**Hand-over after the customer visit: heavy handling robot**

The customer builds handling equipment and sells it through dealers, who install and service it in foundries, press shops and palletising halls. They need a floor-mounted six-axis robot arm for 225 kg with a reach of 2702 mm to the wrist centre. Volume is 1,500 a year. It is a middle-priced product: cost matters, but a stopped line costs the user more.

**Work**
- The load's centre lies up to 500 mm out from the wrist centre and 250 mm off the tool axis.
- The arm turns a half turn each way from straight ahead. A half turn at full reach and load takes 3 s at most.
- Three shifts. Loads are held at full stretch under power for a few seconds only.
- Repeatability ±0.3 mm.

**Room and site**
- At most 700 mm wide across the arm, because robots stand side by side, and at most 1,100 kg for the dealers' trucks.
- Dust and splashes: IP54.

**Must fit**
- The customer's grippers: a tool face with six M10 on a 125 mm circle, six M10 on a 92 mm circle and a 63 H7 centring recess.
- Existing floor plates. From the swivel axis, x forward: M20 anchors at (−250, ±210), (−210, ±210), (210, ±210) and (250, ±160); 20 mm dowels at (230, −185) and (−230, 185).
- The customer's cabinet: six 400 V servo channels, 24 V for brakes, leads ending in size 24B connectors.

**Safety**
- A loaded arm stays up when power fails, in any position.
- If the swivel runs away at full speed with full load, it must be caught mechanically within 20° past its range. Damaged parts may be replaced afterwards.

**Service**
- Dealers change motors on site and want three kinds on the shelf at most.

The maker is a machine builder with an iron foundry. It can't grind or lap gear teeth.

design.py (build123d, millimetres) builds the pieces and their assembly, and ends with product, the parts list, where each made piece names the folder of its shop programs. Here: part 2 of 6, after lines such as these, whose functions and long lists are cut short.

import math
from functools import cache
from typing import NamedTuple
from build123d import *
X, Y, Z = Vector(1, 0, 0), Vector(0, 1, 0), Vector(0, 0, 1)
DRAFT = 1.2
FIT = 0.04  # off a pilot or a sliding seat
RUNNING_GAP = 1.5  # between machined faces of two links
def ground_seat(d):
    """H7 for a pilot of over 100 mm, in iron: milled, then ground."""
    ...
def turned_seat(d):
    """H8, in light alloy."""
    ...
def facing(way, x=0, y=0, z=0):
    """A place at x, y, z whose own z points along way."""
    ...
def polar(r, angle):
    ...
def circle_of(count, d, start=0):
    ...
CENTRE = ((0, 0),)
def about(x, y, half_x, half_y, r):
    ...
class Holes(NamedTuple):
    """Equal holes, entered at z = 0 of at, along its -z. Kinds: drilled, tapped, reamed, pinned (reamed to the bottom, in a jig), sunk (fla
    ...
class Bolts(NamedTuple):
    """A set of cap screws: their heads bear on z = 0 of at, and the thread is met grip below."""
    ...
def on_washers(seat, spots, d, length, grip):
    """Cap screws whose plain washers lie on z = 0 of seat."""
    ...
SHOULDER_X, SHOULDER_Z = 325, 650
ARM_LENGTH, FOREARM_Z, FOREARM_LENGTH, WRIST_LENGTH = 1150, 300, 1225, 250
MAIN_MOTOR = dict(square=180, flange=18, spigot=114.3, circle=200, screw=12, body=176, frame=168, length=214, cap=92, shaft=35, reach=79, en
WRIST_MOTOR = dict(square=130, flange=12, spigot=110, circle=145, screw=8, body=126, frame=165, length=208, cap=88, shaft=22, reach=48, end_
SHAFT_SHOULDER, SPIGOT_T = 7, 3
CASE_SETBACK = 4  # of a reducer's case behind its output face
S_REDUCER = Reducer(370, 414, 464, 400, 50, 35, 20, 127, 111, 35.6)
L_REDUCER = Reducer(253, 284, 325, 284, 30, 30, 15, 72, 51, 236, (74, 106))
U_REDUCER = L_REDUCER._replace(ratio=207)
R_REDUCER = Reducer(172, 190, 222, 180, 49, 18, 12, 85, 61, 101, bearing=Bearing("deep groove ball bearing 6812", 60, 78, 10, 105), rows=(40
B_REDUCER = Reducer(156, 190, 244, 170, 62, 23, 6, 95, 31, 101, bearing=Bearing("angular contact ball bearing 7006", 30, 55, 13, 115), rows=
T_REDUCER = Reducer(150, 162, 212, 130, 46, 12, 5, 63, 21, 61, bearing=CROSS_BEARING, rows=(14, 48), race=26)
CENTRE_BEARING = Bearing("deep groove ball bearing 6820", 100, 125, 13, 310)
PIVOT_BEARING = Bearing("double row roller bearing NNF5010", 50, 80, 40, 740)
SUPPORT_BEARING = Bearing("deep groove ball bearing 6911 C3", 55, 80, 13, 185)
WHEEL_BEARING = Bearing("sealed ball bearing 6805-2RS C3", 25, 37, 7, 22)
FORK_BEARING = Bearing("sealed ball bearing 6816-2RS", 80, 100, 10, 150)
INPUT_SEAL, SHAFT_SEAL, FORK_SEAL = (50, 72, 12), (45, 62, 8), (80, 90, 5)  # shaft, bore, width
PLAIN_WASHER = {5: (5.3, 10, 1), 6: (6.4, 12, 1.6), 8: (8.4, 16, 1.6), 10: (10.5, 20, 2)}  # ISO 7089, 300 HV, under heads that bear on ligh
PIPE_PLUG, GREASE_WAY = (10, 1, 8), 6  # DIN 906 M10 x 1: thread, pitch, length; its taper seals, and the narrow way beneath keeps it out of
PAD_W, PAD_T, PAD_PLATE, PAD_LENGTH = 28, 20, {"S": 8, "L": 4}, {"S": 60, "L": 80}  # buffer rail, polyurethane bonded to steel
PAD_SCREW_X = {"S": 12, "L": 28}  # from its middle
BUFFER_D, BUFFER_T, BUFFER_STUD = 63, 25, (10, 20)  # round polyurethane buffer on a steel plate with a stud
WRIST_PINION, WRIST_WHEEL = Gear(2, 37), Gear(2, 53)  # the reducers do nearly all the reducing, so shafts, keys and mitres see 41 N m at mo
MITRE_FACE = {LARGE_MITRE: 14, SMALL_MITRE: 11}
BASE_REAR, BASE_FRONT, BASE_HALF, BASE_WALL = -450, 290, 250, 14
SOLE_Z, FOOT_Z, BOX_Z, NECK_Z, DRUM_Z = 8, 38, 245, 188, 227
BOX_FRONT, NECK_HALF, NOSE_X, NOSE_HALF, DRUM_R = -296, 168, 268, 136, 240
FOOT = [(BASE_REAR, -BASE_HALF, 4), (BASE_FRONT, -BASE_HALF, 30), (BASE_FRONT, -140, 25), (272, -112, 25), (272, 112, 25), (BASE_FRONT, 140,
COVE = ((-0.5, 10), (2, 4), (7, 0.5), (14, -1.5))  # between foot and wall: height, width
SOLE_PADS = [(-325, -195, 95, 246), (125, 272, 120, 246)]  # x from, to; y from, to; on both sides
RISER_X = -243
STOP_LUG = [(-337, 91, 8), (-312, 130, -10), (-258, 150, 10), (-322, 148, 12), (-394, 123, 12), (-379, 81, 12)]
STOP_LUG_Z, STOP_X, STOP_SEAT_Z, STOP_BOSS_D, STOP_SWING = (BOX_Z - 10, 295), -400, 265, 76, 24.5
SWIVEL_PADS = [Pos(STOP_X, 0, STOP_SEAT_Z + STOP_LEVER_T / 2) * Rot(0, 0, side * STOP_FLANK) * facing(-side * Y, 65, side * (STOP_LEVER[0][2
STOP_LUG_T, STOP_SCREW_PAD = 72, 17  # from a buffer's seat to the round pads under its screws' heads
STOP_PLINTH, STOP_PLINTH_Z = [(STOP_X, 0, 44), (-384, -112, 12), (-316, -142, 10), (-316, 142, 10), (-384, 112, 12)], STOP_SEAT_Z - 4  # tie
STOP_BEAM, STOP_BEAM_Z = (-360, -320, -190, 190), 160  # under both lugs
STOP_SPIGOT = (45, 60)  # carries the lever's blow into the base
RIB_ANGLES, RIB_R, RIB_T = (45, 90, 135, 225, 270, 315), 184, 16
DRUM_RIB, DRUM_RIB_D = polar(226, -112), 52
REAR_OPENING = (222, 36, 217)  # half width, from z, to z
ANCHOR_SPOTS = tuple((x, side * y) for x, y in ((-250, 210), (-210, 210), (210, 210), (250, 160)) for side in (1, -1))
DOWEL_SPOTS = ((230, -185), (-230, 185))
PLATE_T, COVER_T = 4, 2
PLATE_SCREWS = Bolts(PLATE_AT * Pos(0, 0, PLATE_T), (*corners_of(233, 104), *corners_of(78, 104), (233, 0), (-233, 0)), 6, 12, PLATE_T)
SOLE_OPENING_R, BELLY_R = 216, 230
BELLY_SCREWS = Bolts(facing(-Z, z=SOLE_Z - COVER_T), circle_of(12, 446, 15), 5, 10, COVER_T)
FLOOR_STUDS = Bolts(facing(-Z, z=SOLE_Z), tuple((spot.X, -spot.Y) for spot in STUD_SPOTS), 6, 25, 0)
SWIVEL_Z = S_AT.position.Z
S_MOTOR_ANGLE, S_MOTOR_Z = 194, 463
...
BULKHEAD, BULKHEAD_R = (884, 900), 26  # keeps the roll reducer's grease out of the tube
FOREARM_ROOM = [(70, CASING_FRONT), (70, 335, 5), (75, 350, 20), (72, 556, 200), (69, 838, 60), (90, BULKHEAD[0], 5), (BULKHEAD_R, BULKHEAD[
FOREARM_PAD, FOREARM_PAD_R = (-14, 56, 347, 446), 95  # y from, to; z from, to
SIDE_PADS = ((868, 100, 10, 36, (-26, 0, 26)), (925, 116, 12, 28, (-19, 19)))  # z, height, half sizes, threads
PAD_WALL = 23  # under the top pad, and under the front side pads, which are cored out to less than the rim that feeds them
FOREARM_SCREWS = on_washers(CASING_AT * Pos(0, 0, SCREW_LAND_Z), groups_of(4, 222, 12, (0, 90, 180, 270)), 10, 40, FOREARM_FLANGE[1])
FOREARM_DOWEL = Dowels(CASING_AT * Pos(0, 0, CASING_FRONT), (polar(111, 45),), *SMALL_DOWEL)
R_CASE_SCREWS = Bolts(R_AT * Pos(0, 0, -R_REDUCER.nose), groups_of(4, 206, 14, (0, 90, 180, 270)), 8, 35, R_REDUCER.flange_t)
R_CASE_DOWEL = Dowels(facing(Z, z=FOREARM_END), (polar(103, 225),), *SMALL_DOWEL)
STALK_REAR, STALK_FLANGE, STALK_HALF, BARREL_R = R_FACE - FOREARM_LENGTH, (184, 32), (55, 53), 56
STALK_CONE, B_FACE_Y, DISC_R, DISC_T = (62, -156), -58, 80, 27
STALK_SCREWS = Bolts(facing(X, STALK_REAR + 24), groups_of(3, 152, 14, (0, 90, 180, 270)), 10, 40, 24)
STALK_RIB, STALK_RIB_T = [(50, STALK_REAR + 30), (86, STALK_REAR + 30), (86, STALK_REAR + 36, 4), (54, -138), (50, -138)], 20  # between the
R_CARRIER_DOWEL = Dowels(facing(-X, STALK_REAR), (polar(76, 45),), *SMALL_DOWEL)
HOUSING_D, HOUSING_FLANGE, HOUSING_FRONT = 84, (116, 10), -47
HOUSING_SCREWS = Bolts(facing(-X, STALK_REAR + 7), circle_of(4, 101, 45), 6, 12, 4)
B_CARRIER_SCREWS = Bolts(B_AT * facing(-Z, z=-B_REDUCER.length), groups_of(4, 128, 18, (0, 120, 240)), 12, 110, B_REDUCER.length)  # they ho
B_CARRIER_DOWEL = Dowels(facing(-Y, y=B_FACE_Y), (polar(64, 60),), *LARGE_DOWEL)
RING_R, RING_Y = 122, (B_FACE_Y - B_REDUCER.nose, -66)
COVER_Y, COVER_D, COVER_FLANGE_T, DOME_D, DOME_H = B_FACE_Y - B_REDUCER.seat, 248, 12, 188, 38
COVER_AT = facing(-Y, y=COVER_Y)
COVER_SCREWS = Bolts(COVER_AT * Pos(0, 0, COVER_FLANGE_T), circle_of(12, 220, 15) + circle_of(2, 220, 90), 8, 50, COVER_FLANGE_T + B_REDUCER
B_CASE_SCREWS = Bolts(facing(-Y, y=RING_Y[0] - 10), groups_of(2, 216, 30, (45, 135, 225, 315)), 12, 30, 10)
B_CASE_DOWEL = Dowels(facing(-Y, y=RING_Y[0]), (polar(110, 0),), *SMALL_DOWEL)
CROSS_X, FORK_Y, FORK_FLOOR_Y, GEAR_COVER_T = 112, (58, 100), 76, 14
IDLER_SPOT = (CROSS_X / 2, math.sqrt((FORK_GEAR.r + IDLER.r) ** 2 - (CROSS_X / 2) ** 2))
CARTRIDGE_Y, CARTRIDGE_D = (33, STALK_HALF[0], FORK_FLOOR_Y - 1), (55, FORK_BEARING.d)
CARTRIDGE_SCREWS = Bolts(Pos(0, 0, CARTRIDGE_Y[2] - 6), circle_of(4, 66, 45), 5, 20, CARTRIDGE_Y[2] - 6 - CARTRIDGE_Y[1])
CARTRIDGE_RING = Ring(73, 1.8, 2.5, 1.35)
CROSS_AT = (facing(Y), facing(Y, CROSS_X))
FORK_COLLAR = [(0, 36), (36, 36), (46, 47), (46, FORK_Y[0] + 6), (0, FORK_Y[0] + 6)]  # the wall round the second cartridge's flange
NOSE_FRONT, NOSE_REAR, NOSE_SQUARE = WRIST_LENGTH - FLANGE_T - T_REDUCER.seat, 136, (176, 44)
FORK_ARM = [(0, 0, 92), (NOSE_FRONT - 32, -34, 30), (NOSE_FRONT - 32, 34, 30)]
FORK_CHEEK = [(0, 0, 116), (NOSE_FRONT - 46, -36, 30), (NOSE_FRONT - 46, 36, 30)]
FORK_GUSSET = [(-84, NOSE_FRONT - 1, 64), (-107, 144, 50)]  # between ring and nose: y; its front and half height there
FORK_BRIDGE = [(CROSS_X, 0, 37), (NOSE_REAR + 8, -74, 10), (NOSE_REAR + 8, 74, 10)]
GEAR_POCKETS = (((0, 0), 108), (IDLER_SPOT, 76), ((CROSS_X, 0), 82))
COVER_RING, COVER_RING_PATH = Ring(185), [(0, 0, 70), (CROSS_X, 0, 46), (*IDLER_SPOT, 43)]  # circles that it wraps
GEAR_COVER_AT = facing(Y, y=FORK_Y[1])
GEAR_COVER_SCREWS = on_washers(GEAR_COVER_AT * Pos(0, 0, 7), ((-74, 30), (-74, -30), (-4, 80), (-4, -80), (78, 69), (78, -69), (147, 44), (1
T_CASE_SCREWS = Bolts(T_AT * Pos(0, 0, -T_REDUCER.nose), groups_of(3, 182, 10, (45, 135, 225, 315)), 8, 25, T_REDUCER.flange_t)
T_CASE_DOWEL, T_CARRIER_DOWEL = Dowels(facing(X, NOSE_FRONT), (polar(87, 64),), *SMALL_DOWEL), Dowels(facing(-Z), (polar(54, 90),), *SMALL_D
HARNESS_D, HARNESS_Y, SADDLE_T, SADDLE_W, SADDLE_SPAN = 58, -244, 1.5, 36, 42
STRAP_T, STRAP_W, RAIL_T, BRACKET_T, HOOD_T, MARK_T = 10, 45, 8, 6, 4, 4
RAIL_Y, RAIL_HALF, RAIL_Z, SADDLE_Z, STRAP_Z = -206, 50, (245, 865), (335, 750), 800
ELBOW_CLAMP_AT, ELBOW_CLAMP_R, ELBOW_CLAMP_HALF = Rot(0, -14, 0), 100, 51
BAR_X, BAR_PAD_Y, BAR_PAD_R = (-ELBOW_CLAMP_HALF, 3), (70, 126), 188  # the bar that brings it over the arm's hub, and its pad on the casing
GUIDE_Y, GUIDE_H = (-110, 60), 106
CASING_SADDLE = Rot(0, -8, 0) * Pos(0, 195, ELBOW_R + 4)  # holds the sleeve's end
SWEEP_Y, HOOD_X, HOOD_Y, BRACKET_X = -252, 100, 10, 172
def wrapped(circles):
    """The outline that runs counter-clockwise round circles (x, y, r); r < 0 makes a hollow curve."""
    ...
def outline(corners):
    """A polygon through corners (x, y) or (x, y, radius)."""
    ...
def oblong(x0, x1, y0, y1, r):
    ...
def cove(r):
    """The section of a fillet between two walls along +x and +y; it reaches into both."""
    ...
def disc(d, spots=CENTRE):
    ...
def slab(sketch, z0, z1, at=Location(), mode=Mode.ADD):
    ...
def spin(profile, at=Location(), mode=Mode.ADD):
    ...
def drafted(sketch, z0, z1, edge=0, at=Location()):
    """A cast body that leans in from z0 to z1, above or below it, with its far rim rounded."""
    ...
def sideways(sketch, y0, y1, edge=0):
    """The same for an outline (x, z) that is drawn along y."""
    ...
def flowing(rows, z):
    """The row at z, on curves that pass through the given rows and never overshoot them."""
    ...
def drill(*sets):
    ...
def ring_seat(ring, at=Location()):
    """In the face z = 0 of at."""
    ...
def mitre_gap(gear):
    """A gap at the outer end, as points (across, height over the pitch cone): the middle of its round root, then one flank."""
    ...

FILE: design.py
def cut_mitre_teeth(gear):
    """Straight teeth that run to the apex; one stands on +x."""
    cone, (root, *flank) = gear.r * math.sqrt(2), mitre_gap(gear)
    with BuildSketch() as gap:
        with BuildLine():
            for side in (1, -1):
                ThreePointArc(*[(-h, side * w) for w, h in flank])
            ThreePointArc((-flank[0][1], flank[0][0]), (-root[1], 0), (-flank[0][1], -flank[0][0]))
            Line((-flank[2][1], flank[2][0]), (-flank[2][1], -flank[2][0]))
        make_face()
    with BuildPart() as tool:
        loft([Plane(Vector(1, 0, 1) * gear.r * share, x_dir=(-1, 0, 1), z_dir=(1, 0, 1)) * gap.face().transform_geometry(Matrix([[share, 0, 0, 0], [0, share, 0, 0], [0, 0, share, 0]])) for share in (0.98 - MITRE_FACE[gear] / cone, 1.02)], ruled=True)
    add([Rot(0, 0, 360 * (k + 0.5) / gear.teeth) * tool.part.solid() for k in range(gear.teeth)], mode=Mode.SUBTRACT)


def motor_screws(motor, at):
    return Bolts(at * Pos(0, 0, motor["flange"]), circle_of(4, motor["circle"], 45), motor["screw"], {12: 35, 8: 25}[motor["screw"]], motor["flange"])


def motor_seat(motor, at, cored=0):
    return [Holes("bored", at, ground_seat(motor["spigot"]), SPIGOT_T + 1, cored=cored), motor_screws(motor, at).tap()]


def grease_port(at, depth):
    """The thread for a pipe plug, and the way on into the gear room."""
    d, pitch, length = PIPE_PLUG
    return [Holes("tapped", at, d, length + 1, fine=pitch), Holes("drilled", at, GREASE_WAY, depth)]


def zero_hole(at):
    """For the pins of the gauge that masters an axis: two of them, one on each link, line up at its zero"""
    return Holes("pinned", at, 6, 7)


def saddle_screws(at, span=SADDLE_SPAN):
    return Bolts(at * Pos(0, 0, SADDLE_T), ((span, 0), (-span, 0)), 6, 8, SADDLE_T)


def mark_screws(at):
    return Bolts(at * Pos(0, 0, MARK_T), ((0, -7), (0, 7)), 4, 10, MARK_T)


def pad_screws(axis, at=Location()):
    """On S they pass through the lug from its outer side, into the buffer's plate; on L through the plate, into the head."""
    spots, plate = ((PAD_SCREW_X[axis], 0), (-PAD_SCREW_X[axis], 0)), PAD_PLATE[axis]
    if axis == "S":
        return Bolts(at * facing(-Z, z=-STOP_LUG_T), spots, 8, STOP_LUG_T + plate, STOP_LUG_T)
    return Bolts(at * Pos(0, 0, plate), spots, 5, 12, plate)


def buffer_thread(at):
    return Holes("tapped", at, BUFFER_STUD[0], BUFFER_STUD[1] + 3)


def lug_face(z):
    """The middle of the near stop lug's drafted face toward the head; its y points down."""
    (x0, y0, r0), (x1, y1, r1), *_ = STOP_LUG
    way = math.degrees(math.acos((r0 - r1) / math.hypot(x1 - x0, y1 - y0)) - math.atan2(y1 - y0, x1 - x0))
    level = Plane(((x0 + x1) / 2, -(y0 + y1) / 2, z), x_dir=polar(1, way + 90), z_dir=polar(1, way)).location
    return level * Pos(0, 0, (r0 + r1) / 2 - (z - STOP_LUG_Z[0]) * math.tan(math.radians(DRAFT))) * Rot(-DRAFT, 0, 180)


# ================================================================ castings
BASE_TOP = facing(Z, z=DRUM_Z)
BASE_SEAT = Holes("bored", BASE_TOP, ground_seat(S_REDUCER.pilot), S_REDUCER.pilot_t + 2, cored=388)
STOP_AT = facing(Z, STOP_X, 0, STOP_SEAT_Z)
STOP_SEAT = Holes("bored", STOP_AT, STOP_SPIGOT[0], STOP_SPIGOT[1] + 1)
STOP_HEAD_Z = 20
STOP_SCREW = Bolts(STOP_AT * Pos(0, 0, STOP_HEAD_Z), CENTRE, 12, 100, STOP_HEAD_Z + STOP_SEAT.depth)
BASE_MARK_AT = lug_face(278)
BASE_HOLES = [
    Holes("drilled", facing(Z, z=FOOT_Z), 22, FOOT_Z + 1, ANCHOR_SPOTS),  # for M20 anchor bolts
    Holes("reamed", facing(Z, z=FOOT_Z), 20, FOOT_Z + 3, DOWEL_SPOTS),  # 20 H7
    S_CASE_SCREWS.tap(), PLATE_SCREWS.tap(), BELLY_SCREWS.tap(), STOP_SCREW.tap(), FLOOR_STUDS.tap()._replace(depth=BASE_WALL + 2),
    *[pad_screws("S", at).clear() for at in SWIVEL_PADS], mark_screws(BASE_MARK_AT).tap(), S_CASE_DOWEL.below(), zero_hole(facing(Y, 0, DRUM_R - 4, DRUM_Z - 13)),
]


def base_plan(wall=0):
    r = DRUM_R - wall
    with BuildSketch() as plan:
        Circle(r)
        add(oblong(BOX_FRONT - 30, 0, wall - NECK_HALF, NECK_HALF - wall, 5))
        add(oblong(0, NOSE_X - wall, wall - NOSE_HALF, NOSE_HALF - wall, 22 - wall))
        fillet([v for v in plan.vertices() if abs(math.hypot(v.X, v.Y) - r) < 0.01 and abs(v.Y) > 1], 30 + wall)
    return plan.sketch


@cache
def base_skin():
    with BuildPart() as part:
        add(drafted(base_plan(), SOLE_Z, NECK_Z, 9))
        add(drafted(disc(2 * DRUM_R), SOLE_Z, DRUM_Z))
        add(drafted(disc(DRUM_RIB_D, [DRUM_RIB]), FOOT_Z - 5, DRUM_Z - 2, 6))
        with BuildPart():
            loft([Pos(0, 0, NECK_Z + 2 * rise) * oblong(BOX_FRONT, RISER_X + 2 * out, rise / 10 + 10 - NECK_HALF, NECK_HALF - 10 - rise / 10, 12) for rise, out in COVE])
        add(drafted(oblong(BOX_FRONT - 26, RISER_X, 4 - NECK_HALF, NECK_HALF - 4, 12), NECK_Z - 40, BOX_Z - 1, 6))
        add(drafted(oblong(RISER_X - 20, RISER_X + 50, -100, 100, 10), NECK_Z - 10, DRUM_Z - 3, 4))
        rear = [(BASE_REAR + 6, 1 - BASE_HALF, 8), (BOX_FRONT, 1 - BASE_HALF, 38), (BOX_FRONT, BASE_HALF - 1, 38), (BASE_REAR + 6, BASE_HALF - 1, 8)]
        add(drafted(outline([(x - 30 * (x < BOX_FRONT), y, r + 8) for x, y, r in rear]), SOLE_Z, BOX_Z, 9))
        split(bisect_by=Plane.YZ.offset(BASE_REAR))
        add(drafted(outline([(x - 30 * (x == BASE_REAR), y, max(r, 12)) for x, y, r in FOOT]), SOLE_Z, FOOT_Z, 7))
        with BuildPart():
            loft([Pos(0, 0, FOOT_Z + rise) * base_plan(-out) for rise, out in COVE])
            slab(outline([(x - 8 * (x > 0), y - math.copysign(8, y), r) for x, y, r in FOOT]), 0, BOX_Z, mode=Mode.INTERSECT)
        split(bisect_by=Plane.YZ.offset(BASE_REAR))
        for side in (1, -1):
            add(drafted(wrapped([(x, side * y, r) for x, y, r in STOP_LUG[::side]]), *STOP_LUG_Z, 5))
            for x0, x1, y0, y1 in SOLE_PADS:
                with BuildSketch() as pad:
                    add(oblong(x0, x1, side * (y0 + 12), side * y1, 18))
                    Circle(DRUM_R - 8, mode=Mode.SUBTRACT)
                add(drafted(pad.sketch, SOLE_Z, 0))
        add(drafted(wrapped(STOP_PLINTH), BOX_Z - 5, STOP_PLINTH_Z, 3))
        for at in SWIVEL_PADS:
            slab(oblong(*about(0, 0, PAD_LENGTH["S"] / 2 + 1, PAD_W / 2 + 0.5, 2)), -12, 0, at)
            slab(disc(STOP_SCREW_PAD, pad_screws("S").spots), -12, 0, pad_screws("S", at).at)
        add(drafted(disc(STOP_BOSS_D, [(STOP_X, 0)]), BOX_Z - 5, STOP_SEAT_Z))
        for spot in ANCHOR_SPOTS:
            spin([(0, FOOT_Z - 1), (19, FOOT_Z - 1), (20, FOOT_Z + 16), (0, FOOT_Z + 16)], Pos(*spot), Mode.SUBTRACT)
    return part.part


@cache
def base_room():
    half, z0, z1 = REAR_OPENING
    with BuildPart() as room:
        slab(base_plan(BASE_WALL + 4), SOLE_Z + BASE_WALL, NECK_Z - BASE_WALL)
        slab(oblong(BASE_REAR + 20, BOX_FRONT - BASE_WALL - 4, BASE_WALL + 4 - BASE_HALF, BASE_HALF - BASE_WALL - 4, 26), SOLE_Z + BASE_WALL, BOX_Z - BASE_WALL)
        slab(oblong(BOX_FRONT - 40, RISER_X - BASE_WALL - 4, BASE_WALL + 8 - NECK_HALF, NECK_HALF - BASE_WALL - 8, 8), NECK_Z - 30, BOX_Z - BASE_WALL)
        slab(oblong(-half, half, z0, z1, 14), BASE_REAR - 40, BASE_REAR + 50, facing(X))
        spin([(0, -10), (SOLE_OPENING_R, -10), (SOLE_OPENING_R, NECK_Z - 6, 6), (194, NECK_Z + 6), (194, DRUM_Z + 10), (0, DRUM_Z + 10)])
        for angle in RIB_ANGLES:
            slab(oblong(RIB_R, DRUM_R, -RIB_T / 2, RIB_T / 2, 6), SOLE_Z, NECK_Z - 26, Rot(0, 0, angle), Mode.SUBTRACT)
        slab(wrapped([(x, 0, STOP_PLINTH[0][2]) for x in (STOP_X, STOP_BEAM[0] - 10)]), STOP_BEAM_Z, BOX_Z, mode=Mode.SUBTRACT)
        slab(oblong(*STOP_BEAM, 12), STOP_BEAM_Z, BOX_Z, mode=Mode.SUBTRACT)
    return room.part


def make_base():
    with BuildPart() as part:
        add(base_skin())
        add(base_room(), mode=Mode.SUBTRACT)
        drill(BASE_SEAT, STOP_SEAT, *BASE_HOLES)
    return part.part


S_INLET = facing(Z, *polar(120, -105), GEAR_BOSS[2][1])
BRACKET_SCREWS = Bolts(facing(Z, z=BRACKET_PAD_Z + BRACKET_T), ((130, -146), (160, -138)), 8, 20, BRACKET_T)
MARK_SCREWS = mark_screws(MARK_AT)
HOOD_SCREWS = Bolts(facing(Z, z=GEAR_BOSS[2][1] + HOOD_T), ((122, HOOD_Y + 35), (122, HOOD_Y - 35)), 6, 12, HOOD_T)
HEAD_UNDER = [
    Holes("bored", facing(-Z, z=HUB_Z), ground_seat(S_REDUCER.carrier), SWIVEL_Z - HUB_Z, cored=296),
    Holes("bored", facing(-Z, z=ROOF_Z), CENTRE_BEARING.outside + FIT / 2, CENTRE_BEARING.w + 2, cored=100),
]
HEAD_TOP = [Holes("bored", facing(Z, z=TUBE_SEAT_Z), TUBE_PILOT + 4 * FIT, 15, cored=100), motor_seat(MAIN_MOTOR, S_MOTOR_AT, 104)[0]]
SUPPORT_SEAT = Holes("bored", facing(Z, *S_MOTOR_SPOT, SUPPORT_LEDGE_Z), SUPPORT_BEARING.outside + FIT / 2, SUPPORT_LEDGE_Z - SUPPORT_Z + 1, cored=74)
CHEEK_FACE_Y = L_FACE_Y - CASE_SETBACK + RUNNING_GAP
CHEEK_FACE = Holes("sunk", facing(-Y, SHOULDER_X, CHEEK_Y[0], SHOULDER_Z), L_REDUCER.body + 8, CHEEK_FACE_Y - CHEEK_Y[0], cored=L_REDUCER.carrier - 8)
HEAD_NEAR = [Holes("bored", facing(-Y, SHOULDER_X, CHEEK_FACE_Y, SHOULDER_Z), ground_seat(L_REDUCER.carrier), L_FACE_Y - CHEEK_FACE_Y, cored=70), Holes("bored", LOW_PIN_AT, PIN_SPIGOT[0], PIN_SPIGOT[1] + 1)]
HEAD_FAR = [Holes("sunk", L_PLATE_AT * Pos(0, 0, 3), L_PLATE_D + 2, 3, cored=244), Holes("bored", L_PLATE_AT, ground_seat(L_PLATE_PILOT), L_PLATE_Y - L_FLOOR_Y, cored=70)]
HEAD_HOLES = [
    S_CARRIER_SCREWS.tap(), motor_screws(MAIN_MOTOR, S_MOTOR_AT).tap(), TUBE_SCREWS.tap(), BRACKET_SCREWS.tap(), HOOD_SCREWS.tap(), MARK_SCREWS.tap(),
    L_CARRIER_SCREWS.clear(), L_PLATE_SCREWS.tap(), PIN_SCREWS._replace(at=LOW_PIN_AT * PIN_SCREWS.at).tap(),
    Holes("drilled", facing(-Y, y=LIFT_LUG_Y[0]), 14, 20, LIFT_SPOTS), *grease_port(S_INLET, 22), Holes("tapped", DECK_BOSS, 12, 20),
    *[pad_screws("L", at).tap() for at in SHOULDER_PADS], S_CARRIER_DOWEL.below(), L_CARRIER_DOWEL.below(), zero_hole(facing(Y, 0, HUB_R + 2, HUB_Z + 7)), zero_hole(facing(X, SHOULDER_X + SHOULDER_R, 100, SHOULDER_Z)),
]


def stop_block():
    """Its ends are the seats of the two buffers."""
    (front_in, front_out), (rear_in, rear_out) = [[(p.X, p.Z) for p in ((at * Pos(0, -r)).position for r in (-PAD_W, PAD_W / 2 + 4))] for at in SHOULDER_PADS]
    return outline([front_in, front_out, (LOW_PIVOT[0], STOP_BLOCK_Z), (rear_out[0] - 6, STOP_BLOCK_Z), rear_out, rear_in])


def cheek_foot():
    """With the stop block and the fillets to pivot boss and bridge; their top clears the arm."""
    with BuildPart() as foot:
        spin([(0, -2), (PIVOT_R + 22, -2), (PIVOT_R, 3, 20), (PIVOT_R - 4, 24), (0, 24)], facing(-Y, LOW_PIVOT[0], CHEEK_FOOT_Y, LOW_PIVOT[1]))
        slab(cove(BRIDGE_FILLET), BRIDGE[2][0], SHOULDER_X, facing(X, 0, CHEEK_FOOT_Y, BRIDGE_TOP_Z) * Rot(0, 0, 90))
        slab(wrapped([(x, z, r - 2.5) for x, z, r in CHEEK]), -100, 0, facing(-Y), Mode.INTERSECT)
        add(sideways(wrapped(CHEEK), CHEEK_Y[0], CHEEK_FOOT_Y))
        slab(stop_block(), -CHEEK_FOOT_Y - 2, -STOP_BLOCK_Y, facing(-Y))
        for at, turn in zip(SHOULDER_PADS, (180, 0)):
            slab(cove(CHEEK_FILLET), -PAD_W, PAD_W, Pos(0, CHEEK_FOOT_Y - at.position.Y) * at * Rot(0, 0, turn) * facing(-Y))
        add(sideways(Pos(SHOULDER_X, SHOULDER_Z) * wrapped(ARM_SWEEP), STOP_BLOCK_Y - 1, CHEEK_Y[0], CHEEK_FILLET), mode=Mode.SUBTRACT)
    return foot.part

@cache
def head_skin():
    square, top = PEDESTAL_TOP
    with BuildPart() as part:
        add(drafted(wrapped(DECK), *DECK_Z, 6))
        spin([(0, HUB_Z), (HUB_R, HUB_Z), (HUB_R + 3, DECK_Z[0] + 4), (0, DECK_Z[0] + 4)])
        spin(GEAR_BOSS)
        spin([(0, HUB_Z), (HUB_BUMP_R, HUB_Z), (HUB_BUMP_R + 2, DECK_Z[0] + 4), (0, DECK_Z[0] + 4)], Pos(*S_MOTOR_SPOT))
        spin([(0, 340), (PEDESTAL_R - 12, 340), (PEDESTAL_R - 12, 380, 40), (PEDESTAL_R, 420, 30), (PEDESTAL_R + 6, S_MOTOR_Z - top + 2), (0, S_MOTOR_Z - top + 2)], Pos(*S_MOTOR_SPOT))
        slab(oblong(-square / 2, square / 2, -square / 2, square / 2, 28), -top, 0, S_MOTOR_AT)
        slab(oblong(*BRACKET_PAD, 10), DECK_Z[0] + 10, BRACKET_PAD_Z)
        with BuildPart():
            r, z = DOG_R + DOG_FILLET + 2, DOG_FILLET_Z + DOG_FILLET
            spin([(0, DOG_Z), (DOG_R, DOG_Z), (DOG_R, z, DOG_FILLET), (r, z), (r, DECK_Z[0] + 10), (0, DECK_Z[0] + 10)], Pos(DOG_X, 0))
            split(bisect_by=Plane.YZ.offset(DOG_BACK))
        slab(oblong(*DOG_WEB, 8), HUB_Z + 2, DECK_Z[0] + 10)
        slab(oblong(-13, 13, -15, 15, 4), -12, 0, MARK_AT)
        add(sideways(wrapped(CHEEK), *CHEEK_Y, 30))
        add(cheek_foot())
        add(sideways(wrapped([(x, z, r - 1) for x, z, r in BRIDGE]), CHEEK_Y[0] + 1, PIVOT_Y))
        loft([facing(X, x) * outline([(y0, 330), (y1, 330), (y1, 330 + 0.45 * (z - 330), 300), (y2, z, 12), (y0, z, 10)]) for x, y0, y1, y2, z in GUSSET])
        add(sideways(outline(LIFT_LUG), *LIFT_LUG_Y))
        add(drafted(wrapped([(0, 0, DECK_BOSS_D / 2), (0, 30, DECK_BOSS_D / 2 + 2)]), -50, 0, 3, DECK_BOSS))
    return part.part


@cache
def head_pockets():
    """Open toward the motor side."""
    with BuildPart() as pockets:
        add(sideways(disc(L_PLATE_D + 14, [(SHOULDER_X, SHOULDER_Z)]), 290, L_PLATE_Y))
        add(sideways(disc(L_PLATE_D + 50, [(SHOULDER_X, SHOULDER_Z)]), 290, CHEEK_Y[1] + 20, 8))
        add(sideways(disc(L_PLATE_PILOT - 10, [(SHOULDER_X, SHOULDER_Z)]), L_PLATE_Y + 5, L_FLOOR_Y + 3))
        add(sideways(disc(70, [(SHOULDER_X, SHOULDER_Z)]), L_FLOOR_Y + 8, 60))
        with BuildPart():
            add(sideways(outline(GUSSET_ROOM), 290, 130))
            slab(outline(GUSSET_FLOOR), 300, 900, mode=Mode.INTERSECT)
        add(sideways(disc(LEAD_HOLE_D, [LEAD_HOLE]), 200, 100))
        add(sideways(wrapped(CHEEK_ROOM), 290, CHEEK_Y[0] + 24, 5))
    return pockets.part


@cache
def head_gear_room():
    with BuildPart() as room:
        spin([(0, 290), (148, 290), (148, ROOF_Z, 4), (50, ROOF_Z), (50, TUBE_SEAT_Z + 10), (0, TUBE_SEAT_Z + 10)])
        r = SUPPORT_SEAT.cored / 2
        spin([(0, GEAR_Z - 5), (r, GEAR_Z - 5, 3), (r, SUPPORT_LEDGE_Z), (52, SUPPORT_LEDGE_Z, 6), (52, S_MOTOR_Z + 10), (0, S_MOTOR_Z + 10)], Pos(*S_MOTOR_SPOT))
    return room.part


@cache
def head_bridge_room():
    return sideways(wrapped(BRIDGE_ROOM), 290, PIVOT_Y + 32, 8)


def make_turning_head():
    with BuildPart() as part:
        add(head_skin())
        for room in (head_pockets(), head_gear_room(), head_bridge_room()):
            add(room, mode=Mode.SUBTRACT)
        drill(*HEAD_UNDER, *HEAD_TOP, SUPPORT_SEAT, CHEEK_FACE, *HEAD_NEAR, *HEAD_FAR, *HEAD_HOLES)
    return part.part


L_RIM_AT, U_RIM_AT = facing(Y, y=L_RIM_Y + 1), facing(Y, y=U_RIM_Y + 1, z=ARM_LENGTH)
ARM_PLUGS = [facing(-Y, -30, ARM_OUT, -100), facing(-Y, 0, DISH_Y, ARM_LENGTH + 28)]
STRAP_SCREWS = Bolts(facing(-X, STRAP_PAD_X - STRAP_T, ARM_PARTING - 10, STRAP_Z), ((-20, 0), (20, 0)), 10, 25, STRAP_T)
ARM_INSIDE = [
    Holes("sunk", L_RIM_AT, SKIRT_BORE, L_RIM_Y + 1 - L_SEAT_Y, cored=L_POCKET_D),
    Holes("bored", facing(Y, y=L_SEAT_Y), ground_seat(L_REDUCER.pilot), L_REDUCER.pilot_t + 2, cored=L_POCKET_D - 4),
    Holes("sunk", U_RIM_AT, SKIRT_BORE, U_RIM_Y + 21, cored=276),
    Holes("sunk", facing(Y, y=-20, z=ARM_LENGTH), U_REDUCER.body + 4, -23 - U_FACE_Y, cored=100),
    Holes("bored", facing(Y, y=U_FACE_Y + 3, z=ARM_LENGTH), ground_seat(U_REDUCER.carrier), 3, cored=100),
]
ARM_OUTSIDE = [L_CASE_SCREWS.sunk(17), U_CARRIER_SCREWS.sunk(15), Holes("bored", TOP_PIN_AT, PIN_SPIGOT[0], PIN_SPIGOT[1] + 1)]
ARM_HOLES = [
    L_CASE_SCREWS.clear(), U_CARRIER_SCREWS.clear(), PIN_SCREWS._replace(at=TOP_PIN_AT * PIN_SCREWS.at).tap(), STRAP_SCREWS.tap(),
    *map(buffer_thread, ELBOW_BUFFERS), *[holes for at in ARM_PLUGS for holes in grease_port(at, 22)],
    Holes("tapped", facing(-Y, y=ARM_OUT), 16, 24, (polar(CASE_CIRCLE / 2, -CASE_STEP / 2),)),  # for a lifting eye
    L_CASE_DOWEL.below(), U_CARRIER_DOWEL.below(), zero_hole(facing(X, SHOULDER_R, ARM_PARTING)), zero_hole(facing(-X, -ELBOW_R, U_FACE_Y, ARM_LENGTH)),
]


def arm_flank(z, wall=0):
    """The corners of the arm's front half at z."""
    half, outer, inner, *edges = flowing(ARM, z)
    half, lean = half - wall, math.tan(math.radians(2 * DRAFT))
    sides = [(half - lean * abs(y - ARM_PARTING), y, max(r - wall, 3 + wall / 2)) for y, r in zip((outer + wall, inner - wall), edges)]
    return [sides[0], (half, ARM_PARTING), sides[1]]


def arm_body(z0, z1, wall=0):
    steps = round((z1 - z0) / 25)
    flanks = [(z, arm_flank(z, wall)) for z in (z0 + (z1 - z0) * k / steps for k in range(steps + 1))]
    with BuildPart() as body:
        loft([Pos(0, 0, z) * outline(flank + [(-x, *rest) for x, *rest in flank[::-1]]) for z, flank in flanks])
    return body.part


@cache
def arm_skin():
    with BuildPart() as part:
        add(arm_body(0, ARM_LENGTH))
        for z, way in ((0, Y), (ARM_LENGTH, -Y)):
            flank = arm_flank(z)
            revolve(Pos(0, 0, z) * outline([(0, flank[0][1]), *flank, (0, flank[2][1])]), Axis((0, 0, z), way), 180)
        spin(DISH, facing(-Y, 0, DISH_Y, DISH_Z), Mode.SUBTRACT)
        spin([(0, -14), (TOP_BOSS_R + 24, -14), (TOP_BOSS_R, 0, 12), (0, 0)], TOP_PIN_AT)
        for lug in ARM_LUGS:
            for y in ARM_LUG_Y:
                add(sideways(outline(lug), ARM_PARTING, y, 5))
        slab(oblong(-20, 20, -16, 16, 4), -10, 0, ARM_GATE)
        for y in HORN_LUG_Y:
            add(U_RAISED * HORN_AT * sideways(outline(HORN_LUG), ARM_PARTING, y, 3))
        for at in ELBOW_BUFFERS:
            slab(disc(BUFFER_D + 2), -18, 0, at)
        slab(oblong(-34, 34, -STRAP_W / 2, STRAP_W / 2, 10), -14, 0, facing(-X, STRAP_PAD_X, ARM_PARTING - 10, STRAP_Z))
    return part.part


@cache
def arm_room():
    with BuildPart() as room:
        add(arm_body(*ARM_HOLLOW, ARM_WALL))
        slab(disc(SKIRT_BORE + 2 * ARM_WALL), -150, 150, facing(Y), Mode.SUBTRACT)
        spin([(0, -150), (128, -150), (128, U_FACE_Y - ARM_WALL), (SKIRT_BORE / 2 + ARM_WALL, U_FACE_Y - ARM_WALL, 10), (SKIRT_BORE / 2 + ARM_WALL, 150), (0, 150)], facing(Y, z=ARM_LENGTH), Mode.SUBTRACT)
        spin([(r + ARM_WALL * (r > 0), z - ARM_WALL, *corner) for r, z, *corner in DISH], facing(-Y, 0, DISH_Y, DISH_Z), Mode.SUBTRACT)
        slab(disc(2 * TOP_BOSS_R - 30), -30, 0, TOP_PIN_AT, Mode.SUBTRACT)
        slab(oblong(-30, 50, -30, 30, 20), -34, 0, ELBOW_BUFFERS[0], Mode.SUBTRACT)
        slab(outline(HORN_LUG), -HORN_LUG_Y[1], 0, U_RAISED * HORN_AT * facing(-Y), Mode.SUBTRACT)
        slab(oblong(-34, 34, -14, 14, 10), -28, 0, facing(-X, STRAP_PAD_X, ARM_PARTING - 10, STRAP_Z), Mode.SUBTRACT)
        r = SIDE_HOLE_D / 2
        spin([(0, 0), (r, 0), (r, -ARM_OUT - 4, 8), (r + 7, 3 - ARM_OUT), (r + 7, 140), (0, 140)], facing(-Y, z=SIDE_HOLE_Z))
        slab(disc(CORE_HOLE_D, [(0, CORE_HOLE_Z)]), -90, 0, facing(-Y))
    return room.part


@cache
def arm_pockets():
    """The rooms of the two reducers, open toward the inner side."""
    with BuildPart() as pockets:
        add(sideways(disc(SKIRT_BORE - 8), L_RIM_Y + 10, L_SEAT_Y + 3))
        add(sideways(disc(L_POCKET_D + 2), L_SEAT_Y + 5, L_POCKET_Y, 10))
        add(sideways(disc(SKIRT_BORE - 8, [(0, ARM_LENGTH)]), U_RIM_Y + 10, -17))
        add(sideways(disc(U_REDUCER.body - 4, [(0, ARM_LENGTH)]), -15, U_FACE_Y + 5))
        add(sideways(disc(110, [(0, ARM_LENGTH)]), -20, DISH_Y + 18, 8))
    return pockets.part


def make_lower_arm():
    with BuildPart() as part:
        add(arm_skin())
        for room in (arm_room(), arm_pockets()):
            add(room, mode=Mode.SUBTRACT)
        drill(*ARM_INSIDE, *ARM_OUTSIDE, *ARM_HOLES)
    return part.part


CASING_FACE = CASING_AT * Pos(0, 0, CASING_FRONT)
CASING_PLUGS = [facing(-Y, 262, -122, FOREARM_Z - 84), facing(Z, 232, -62, FOREARM_Z + 142)]
U_OUTLET = U_MOTOR_AT * Pos(0, OUTLET_R)
BAR_TOP = ELBOW_CLAMP_AT * Pos(sum(BAR_X) / 2, 0, BAR_PAD_R + RAIL_T)
ELBOW_BRACKET_SCREWS = Bolts(BAR_TOP, ((0, BAR_PAD_Y[0] + 14), (0, BAR_PAD_Y[1] - 14)), 8, 20, RAIL_T)
GUIDE_SCREWS = Bolts(BAR_TOP * Pos(0, 0, HOOD_T), ((4, GUIDE_Y[0] + 20), (4, GUIDE_Y[1] - 20)), 6, 12, HOOD_T)
MEDIA_SCREWS = Bolts(facing(Y, 279, WEB_POCKET_Y + PLATE_T, 274), ((0, -30), (0, 30)), 6, 12, PLATE_T)
CASING_NEAR = [Holes("bored", facing(-Y, y=U_SEAT_Y), ground_seat(U_REDUCER.pilot), U_REDUCER.pilot_t + 2, cored=272)]
CASING_FAR = [motor_seat(MAIN_MOTOR, U_MOTOR_AT, 60)[0], Holes("bored", U_MOTOR_AT * Pos(0, 0, -SPIGOT_T - 1), INPUT_SEAL[1], INPUT_SEAL[2] + 4, cored=60)]
CASING_BACK = [holes for at in WRIST_MOTOR_AT.values() for holes in (motor_seat(WRIST_MOTOR, at)[0], Holes("sunk", at, 2 * WRIST_PINION.tip + 4, REAR_WALL + 1))]
CASING_NOSE = [
    Holes("bored", CASING_FACE, ground_seat(HOLDER_D), CASING_FRONT - HOLDER_X[0], cored=140),
    Holes("bored", CASING_AT * Pos(0, 0, CASING_REAR + REAR_WALL), WHEEL_BEARING.outside + FIT / 2, WHEEL_BEARING.w),
    Holes("sunk", CASING_AT * Pos(0, 0, CASING_REAR + REAR_WALL - WHEEL_BEARING.w), 32, 1.5),
]
CASING_HOLES = [
    U_CASE_SCREWS.tap(), motor_screws(MAIN_MOTOR, U_MOTOR_AT).tap(), *[motor_screws(WRIST_MOTOR, at).tap() for at in WRIST_MOTOR_AT.values()], FOREARM_SCREWS.tap(), ELBOW_BRACKET_SCREWS.tap(), MEDIA_SCREWS.tap(),
    Holes("tapped", facing(Z, z=FOREARM_Z + TOP_RIB_Z), 8, 14, tuple((x, y) for x in TOP_RIBS for y in (-60, 60))),  # equipment pad
    *[holes for at in CASING_PLUGS for holes in grease_port(at, 42)], *grease_port(U_OUTLET, U_MOTOR_Y - U_WALL_Y + 2),
    Holes("tapped", CASING_PAD_AT, 6, 9, ((-26, 0), (0, 0), (26, 0))), saddle_screws(CASING_SADDLE).tap(), U_CASE_DOWEL.below(), FOREARM_DOWEL.below(), zero_hole(facing(-X, -ELBOW_R, CASING_PARTING)),
]


def gearbox_body(wall=0):
    rows = [(max(x, CASING_REAR + REAR_WALL) if wall else x, *rest) for x, *rest in GEARBOX[: 3 if wall else 4]]
    with BuildPart() as body:
        loft([CASING_AT * Pos(0, 0, min(x, CASING_FRONT - FRONT_WALL) if wall else x) * oblong(y0 + wall, y1 - wall, z0 + wall, z1 - wall, r - wall) for x, y0, y1, z0, z1, r in rows])
    return body.part


@cache
def casing_skin():
    with BuildPart() as part:
        for y in WEB_Y:
            add(sideways(wrapped(WEB), CASING_PARTING, y, 25))
        for y in HORN_Y:
            add(HORN_AT * sideways(outline(HORN), CASING_PARTING, y, 3))
        add(sideways(outline(WEB_LUG), *WEB_LUG_Y, 10))
        add(sideways(disc(U_REDUCER.flange + 2), CASING_PARTING, U_SEAT_Y))
        add(gearbox_body())
        slab(oblong(*MOTOR_FLANGE, 22), CASING_REAR, CASING_REAR + 20, CASING_AT)
        with BuildPart():
            loft([Pos(0, 0, z) * oblong(x0, x1, y0, 130, r) for z, x0, x1, y0, r in CASING_NECK])
        for x in TOP_RIBS:
            add(drafted(oblong(x - TOP_RIB_HALF[0], x + TOP_RIB_HALF[0], -TOP_RIB_HALF[1], TOP_RIB_HALF[1], 8), FOREARM_Z + 90, FOREARM_Z + TOP_RIB_Z))
        add(drafted(oblong(*STRIKER, 33), -50, 0, 3, STRIKER_AT))
        add(drafted(oblong(-14, 14, -16, 16, 5), -24, 0, 2, WEB_BOSS_AT))
        slab(oblong(*BAR_X, *BAR_PAD_Y, 6), ELBOW_R - 16, BAR_PAD_R, ELBOW_CLAMP_AT)
        for at in CASING_PLUGS:
            spin([(0, -30), (17, -30), (14, 0, 2), (0, 0)], at)
        slab(oblong(-36, 36, -11, 11, 6), -22, 0, CASING_PAD_AT)
        slab(oblong(*about(0, 0, SADDLE_SPAN + 10, SADDLE_W / 2 + 1, 6)), -44, 0, CASING_SADDLE)
    return part.part


@cache
def casing_gear_room():
    with BuildPart() as room:
        add(gearbox_body(CASING_WALL))
        slab(disc(140), CASING_FRONT - 40, CASING_FRONT + 50, CASING_AT)
        for axis, spot in WRIST_MOTOR_SPOT.items():
            slab(disc(2 * WRIST_PINION.tip + 6, [spot]), CASING_REAR + REAR_WALL, MESH_X[axis] + MESH_W + 5, CASING_AT)
    return room.part


@cache
def casing_web_room():
    with BuildPart() as room:
        slab(outline(WEB_ROOM), CASING_WALL + 4 - WEB_Y[1], -WEB_Y[0] - CASING_WALL, facing(-Y))
        slab(disc(2 * ELBOW_R - 4), -WEB_Y[1], 0, facing(-Y), Mode.SUBTRACT)
        slab(disc(WEB_HOLE_D, [WEB_HOLE]), -WEB_Y[0] - 40, 30 - WEB_Y[0], facing(-Y))
        slab(disc(WEB_HOLE_D + 10, [(WEB_HOLE[0] + 16, WEB_HOLE[1])]), -WEB_Y[1] - 40, 40 - WEB_Y[1], facing(-Y))
    return room.part


@cache
def casing_pockets():
    with BuildPart() as pockets:
        add(sideways(disc(MOTOR_WELL_D), WEB_Y[1] + 30, U_MOTOR_Y - 4, 6))
        slab(disc(U_MOTOR_PAD), -10, 0, U_MOTOR_AT, Mode.SUBTRACT)
        add(sideways(disc(276), U_SEAT_Y - 10, U_WALL_Y, 10))
        slab(disc(60), -U_MOTOR_Y - 8, 5 - U_WALL_Y, facing(-Y))
        add(sideways(oblong(*WEB_POCKET), WEB_Y[1] + 30, WEB_POCKET_Y, 6))
    return pockets.part


def make_elbow_casing():
    with BuildPart() as part:
        add(casing_skin())
        for room in (casing_gear_room(), casing_web_room(), casing_pockets()):
            add(room, mode=Mode.SUBTRACT)
        drill(*CASING_NEAR, *CASING_FAR, *CASING_BACK, *CASING_NOSE, *CASING_HOLES)
    return part.part


PAD_AT = facing(Y, y=FOREARM_PAD_R)
FOREARM_PLUG = facing(Y, 0, 116, 912)
FOREARM_SEATS = [
    Holes("bored", facing(-Z, z=CASING_FRONT), turned_seat(HOLDER_D), HOLDER_X[1] + END_FLOAT - CASING_FRONT, cored=140),
    Holes("bored", facing(Z, z=FOREARM_END), turned_seat(R_REDUCER.pilot), R_REDUCER.pilot_t + 2, cored=172),
    Holes("bored", facing(Z, z=BULKHEAD[1]), *SHAFT_SEAL[1:], cored=2 * BULKHEAD_R),
]
FOREARM_HOLES = [
    FOREARM_SCREWS.within(CASING_AT).clear(), R_CASE_SCREWS.within(CASING_AT).tap(), *grease_port(FOREARM_PLUG, 32),
    Holes("tapped", PAD_AT, 8, 14, tuple((x, -z) for x in (0, 45) for z in (360, 420))),  # equipment pad
    Holes("tapped", PAD_AT, 6, 11, ((12.5, -390), (32.5, -390))),
    Holes("tapped", PAD_AT, 5, 9, ((12.5, -436), (27.5, -436))),
    *[Holes("tapped", facing(side, side.X * height, 0, z), 6, 8, tuple((y, 0) for y in spots)) for side in (X, -X) for z, height, *_, spots in SIDE_PADS],
    FOREARM_DOWEL.above(CASING_AT), R_CASE_DOWEL.below(), zero_hole(Rot(0, 0, 45) * facing(X, FOREARM[-1][0], 0, FOREARM_END - 15)),
]


@cache
def forearm_skin():
    with BuildPart() as part:
        spin([(0, CASING_FRONT), *FOREARM, (0, FOREARM_END)])
        y0, y1, z0, z1 = FOREARM_PAD
        add(drafted(oblong(y0, y1, -z1, -z0, 8), -40, 0, 2, PAD_AT))
        for side in (X, -X):
            for z, height, half_z, half_y, _ in SIDE_PADS:
                slab(oblong(-half_y, half_y, -half_z, half_z, 8), -40, 0, facing(side, side.X * height, 0, z))
        spin([(0, -25), (18, -25), (14, 0, 2), (0, 0)], FOREARM_PLUG)
    return part.part


@cache
def forearm_room():
    (r0, z0), *middle, (r1, z1) = FOREARM_ROOM
    y0, y1, near, far = FOREARM_PAD
    z, height, half_z, half_y, _ = SIDE_PADS[-1]
    with BuildPart() as room:
        spin([(0, z0 - 10), (r0, z0 - 10), *middle, (r1, z1 + 10), (0, z1 + 10)])
        slab(oblong(y0, y1, -far, -near, 8), -PAD_WALL, 0, PAD_AT, Mode.SUBTRACT)
        slab(oblong(-half_y, half_y, -half_z, half_z, 8), PAD_WALL - height, height - PAD_WALL, facing(X, z=z))
    return room.part


def make_forearm():
    with BuildPart() as part:
        add(forearm_skin())
        add(forearm_room(), mode=Mode.SUBTRACT)
        slab(disc(FOREARM_FLANGE[0] + 2) - disc(2 * SCREW_LAND_R), SCREW_LAND_Z, SCREW_LAND_Z + 5, mode=Mode.SUBTRACT)
        drill(*FOREARM_SEATS, *FOREARM_HOLES)
    return part.part


STALK_BACK_AT = facing(-X, STALK_REAR - 2)
STALK_PLUG = facing(X, BARREL_R + 1)

STALK_BACK = [
    Holes("bored", STALK_BACK_AT, ground_seat(R_REDUCER.carrier), 2, cored=76),
    Holes("sunk", facing(-X, STALK_REAR), HOUSING_FLANGE[0] + 1, HOUSING_FLANGE[1] + 1, cored=76),
    Holes("bored", facing(-X, STALK_REAR + HOUSING_FLANGE[1] + 1), HOUSING_D, 70, cored=76),
]
STALK_NEAR = [Holes("bored", facing(-Y, y=B_FACE_Y - 2), ground_seat(B_REDUCER.carrier), 2, cored=86)]
STALK_FAR = [Holes("bored", facing(Y, y=STALK_HALF[0]), CARTRIDGE_D[0], 23, cored=32)]
STALK_FRONT = [STALK_SCREWS.sunk(13, 24)]
STALK_HOLES = [
    STALK_SCREWS.clear(), HOUSING_SCREWS.tap(), B_CARRIER_SCREWS.tap(), CARTRIDGE_SCREWS._replace(at=CROSS_AT[0] * CARTRIDGE_SCREWS.at).tap(), *grease_port(STALK_PLUG, 18),
    R_CARRIER_DOWEL.below(), B_CARRIER_DOWEL.below(), zero_hole(Rot(45, 0, 0) * facing(Y, STALK_REAR + 16, STALK_FLANGE[0] / 2)), zero_hole(facing(Z, 0, 20, BARREL_R)),
]


@cache
def stalk_skin():
    (half_y, half_z), (d, t), (cone_r, cone_x) = STALK_HALF, STALK_FLANGE, STALK_CONE
    with BuildPart() as part:
        flank = [(half_y - 2.6, -half_z, 33), (half_y - 1, 0), (half_y - 2.6, half_z, 33)]
        slab(outline(flank + [(-y, *rest) for y, *rest in flank[::-1]]), STALK_REAR + 5, 0, facing(X))
        spin([(0, STALK_REAR - 2), (d / 2, STALK_REAR - 2), (d / 2, STALK_REAR + t, 3), (cone_r + 2, STALK_REAR + t, 4), (half_z - 2, cone_x + 6), (0, cone_x + 6)], facing(X))
        spin([(0, B_FACE_Y - 2), (DISC_R + 2, B_FACE_Y - 2), (DISC_R, B_FACE_Y + DISC_T, 4), (BARREL_R + 1, B_FACE_Y + DISC_T, 6), (BARREL_R - 1, half_y, 5), (0, half_y)], facing(Y))
        spin([(0, -10), (20, -10), (16, 0, 2), (0, 0)], STALK_PLUG)
        for k in range(4):
            slab(outline(STALK_RIB), -STALK_RIB_T / 2, STALK_RIB_T / 2, facing(X) * Rot(0, 0, 45 + 90 * k) * facing(-Y))
    return part.part


@cache
def stalk_room():
    with BuildPart() as room:
        spin([(0, STALK_REAR - 12), (38, STALK_REAR - 12), (38, -130), (43.5, -124), (43.5, -22, 4), (0, -22)], facing(X))
        spin([(0, B_FACE_Y - 12), (43, B_FACE_Y - 12), (43, 32, 6), (16, 32), (16, 65), (0, 65)], facing(Y))
    return room.part


def make_wrist_base():
    with BuildPart() as part:
        add(stalk_skin())
        add(stalk_room(), mode=Mode.SUBTRACT)
        drill(*STALK_BACK, *STALK_NEAR, *STALK_FAR, *STALK_FRONT, *STALK_HOLES)
        ring_seat(CARTRIDGE_RING, STALK_FAR[0].at)
    return part.part


IDLER_AT = facing(Y) * Pos(*IDLER_SPOT, 0)
FORK_PLUG = facing(Z, 150, 0, NOSE_SQUARE[0] / 2)
FORK_NEAR = [Holes("bored", facing(-Y, y=RING_Y[0]), ground_seat(B_REDUCER.body), B_REDUCER.nose - 2, cored=180)]
FORK_FAR = [
    *[Holes("sunk", GEAR_COVER_AT, d, FORK_Y[1] - FORK_FLOOR_Y, (spot,)) for spot, d in GEAR_POCKETS],
    Holes("bored", facing(Y, y=FORK_FLOOR_Y), FORK_BEARING.housing, FORK_BEARING.w + 3, cored=84),
    Holes("bored", facing(Y, y=FORK_Y[0] + FORK_SEAL[2]), FORK_SEAL[1], FORK_SEAL[2] + 1, cored=84),
    Holes("sunk", facing(Y, CROSS_X, FORK_FLOOR_Y), CARTRIDGE_D[1] + 1, FORK_FLOOR_Y - CARTRIDGE_Y[1], cored=46),
    Holes("bored", facing(Y, CROSS_X, CARTRIDGE_Y[1]), CARTRIDGE_D[0], 24, cored=46),
]
IDLER_SEAT = Holes("reamed", IDLER_AT * Pos(0, 0, FORK_FLOOR_Y), 12, 12)
FORK_NOSE = [Holes("bored", facing(X, NOSE_FRONT), ground_seat(T_REDUCER.pilot), T_REDUCER.pilot_t + 1, cored=84)]
FORK_HOLES = [
    B_CASE_SCREWS.tap(), COVER_SCREWS.tap(), GEAR_COVER_SCREWS.tap(), T_CASE_SCREWS.tap(), CARTRIDGE_SCREWS._replace(at=CROSS_AT[1] * CARTRIDGE_SCREWS.at).tap(),
    *grease_port(FORK_PLUG, 50), B_CASE_DOWEL.below(), T_CASE_DOWEL.below(), zero_hole(facing(Z, 0, FORK_Y[0] + 12, FORK_ARM[0][2])),
    zero_hole(FORK_PLUG * Pos(0, -30)),  # T's other one is a pin hole of the tool flange
]


@cache
def fork_skin():
    square, corner = NOSE_SQUARE
    with BuildPart() as part:
        spin([(0, RING_Y[0]), (RING_R, RING_Y[0]), (RING_R, RING_Y[0] + 22, 6), (RING_R - 8, RING_Y[1], 5), (0, RING_Y[1])], facing(Y))
        add(sideways(wrapped(FORK_CHEEK), RING_Y[1] - 1, RING_Y[0] + 16, 20))
        loft([facing(-Y, y=y) * oblong(96, front, -half, half, 4) for y, front, half in FORK_GUSSET])
        slab(wrapped(FORK_BRIDGE), -FORK_Y[0] - 10, -RING_Y[1] + 10, facing(-Y))
        slab(oblong(-square / 2, square / 2, -square / 2, square / 2, corner), NOSE_REAR, NOSE_FRONT, facing(X))
        add(drafted(wrapped(FORK_ARM), *FORK_Y[::-1], 8, facing(Y)))
        spin(FORK_COLLAR, CROSS_AT[1])
    return part.part


@cache
def fork_room():
    with BuildPart() as room:
        spin([(0, RING_Y[0] - 10), (90, RING_Y[0] - 10), (90, B_FACE_Y + 2), (DISC_R + 5, B_FACE_Y + 8), (DISC_R + 5, B_FACE_Y + DISC_T + 5, 4), (0, B_FACE_Y + DISC_T + 5)], facing(Y))
        slab(disc(84), FORK_Y[0] - 4, FORK_Y[1] + 10, facing(Y))
        spin([(0, -18), (29, -18, 5), (29, 32), (23, 32), (23, CARTRIDGE_Y[1] + 3), (37, CARTRIDGE_Y[1] + 3, 4), (37, FORK_Y[1] + 10), (0, FORK_Y[1] + 10)], CROSS_AT[1])
        spin([(0, CROSS_X), (22, CROSS_X), (42, NOSE_REAR + 8, 10), (42, NOSE_FRONT + 10), (0, NOSE_FRONT + 10)], facing(X))
    return room.part


def make_wrist_body():
    with BuildPart() as part:
        add(fork_skin())
        add(fork_room(), mode=Mode.SUBTRACT)
        drill(*FORK_NEAR, *FORK_FAR, *FORK_NOSE, IDLER_SEAT, *FORK_HOLES)
    return part.part


COVER_PLUG = Pos(0, 0, DOME_H)
COVER_SEATS = [Holes("bored", facing(-Z), turned_seat(B_REDUCER.pilot), B_REDUCER.pilot_t + 1, cored=162)]
COVER_SPOT_FACES = Holes("sunk", Pos(0, 0, COVER_FLANGE_T), 18, PLAIN_WASHER[8][2], COVER_SCREWS.spots)
COVER_HOLES = [COVER_SCREWS.within(COVER_AT).clear(), *grease_port(COVER_PLUG, 17), Holes("tapped", Pos(0, 0, COVER_FLANGE_T), 10, 15, (polar(110, 180),))]  # the last for a jacking screw


def round_cover_skin():
    with BuildPart() as part:
        spin([(0, 0), (COVER_D / 2, 0), (COVER_D / 2 - 0.4, COVER_FLANGE_T, 2), (DOME_D / 2, COVER_FLANGE_T, 4), (DOME_D / 2 - 3, DOME_H, 11), (0, DOME_H)])
    return part.part


def round_cover_room():
    with BuildPart() as room:
        spin([(0, -10), (82, -10), (80, DOME_H - 7, 6), (16, DOME_H - 7, 3), (13, DOME_H - 14, 2), (0, DOME_H - 14)])
    return room.part


def make_round_cover():
    with BuildPart() as part:
        add(round_cover_skin())
        add(round_cover_room(), mode=Mode.SUBTRACT)
        drill(*COVER_SEATS, COVER_SPOT_FACES, *COVER_HOLES)
    return part.part


GEAR_COVER_SEATS = GEAR_COVER_SCREWS.seats.within(GEAR_COVER_AT)
GEAR_COVER_HOLES = [GEAR_COVER_SEATS.sunk(GEAR_COVER_T - GEAR_COVER_SEATS.grip, PLAIN_WASHER[5][1] + 1), GEAR_COVER_SEATS.clear()]
IDLER_STAY = Holes("reamed", Pos(*IDLER_SPOT) * facing(-Z), IDLER_SEAT.d, 7)  # holds the idler pin's outer end
IDLER_BOSS_R = 14  # its boss runs out into the rim, which feeds it in the mould


def gear_cover_skin():
    return drafted(wrapped(FORK_ARM), 0, GEAR_COVER_T, 5)


def gear_cover_room():
    x, y = IDLER_SPOT
    with BuildSketch() as plan:
        add(wrapped([(0, 0, 64), (CROSS_X, 0, 36)]))
        add(wrapped([(x, y, IDLER_BOSS_R), (x, FORK_ARM[0][2], IDLER_BOSS_R)]), mode=Mode.SUBTRACT)
        fillet([v for v in plan.vertices() if abs(v.X - x) < IDLER_BOSS_R + 1 and v.Y > y + 1], 6)
    return drafted(plan.sketch, -10, GEAR_COVER_T - 5, 4)


def cover_ring_path(out=0):
    return wrapped([(x, y, r + out) for x, y, r in COVER_RING_PATH])


def make_gear_cover():
    with BuildPart() as part:
        add(gear_cover_skin())
        add(gear_cover_room(), mode=Mode.SUBTRACT)
        slab(cover_ring_path(COVER_RING.w / 2) - cover_ring_path(-COVER_RING.w / 2), 0, COVER_RING.depth, mode=Mode.SUBTRACT)
        drill(*GEAR_COVER_HOLES, IDLER_STAY)
    return part.part


def cap_screws(eye):
    return on_washers(Pos(0, 0, EYE_W + 3), circle_of(6, eye["circle"], 30), 5, 12, 3)


def eye_seats(eye):
    return [Holes("bored", Pos(0, 0, EYE_W), PIVOT_BEARING.outside, EYE_W - EYE_AXIS + PIVOT_BEARING.w / 2, cored=EYE_CORE)]


def eye_holes(eye):
    return [cap_screws(eye).tap(), Holes("tapped", facing(X, eye["neck"], 0, EYE_AXIS), STUD[0], STUD[1] + 4)]
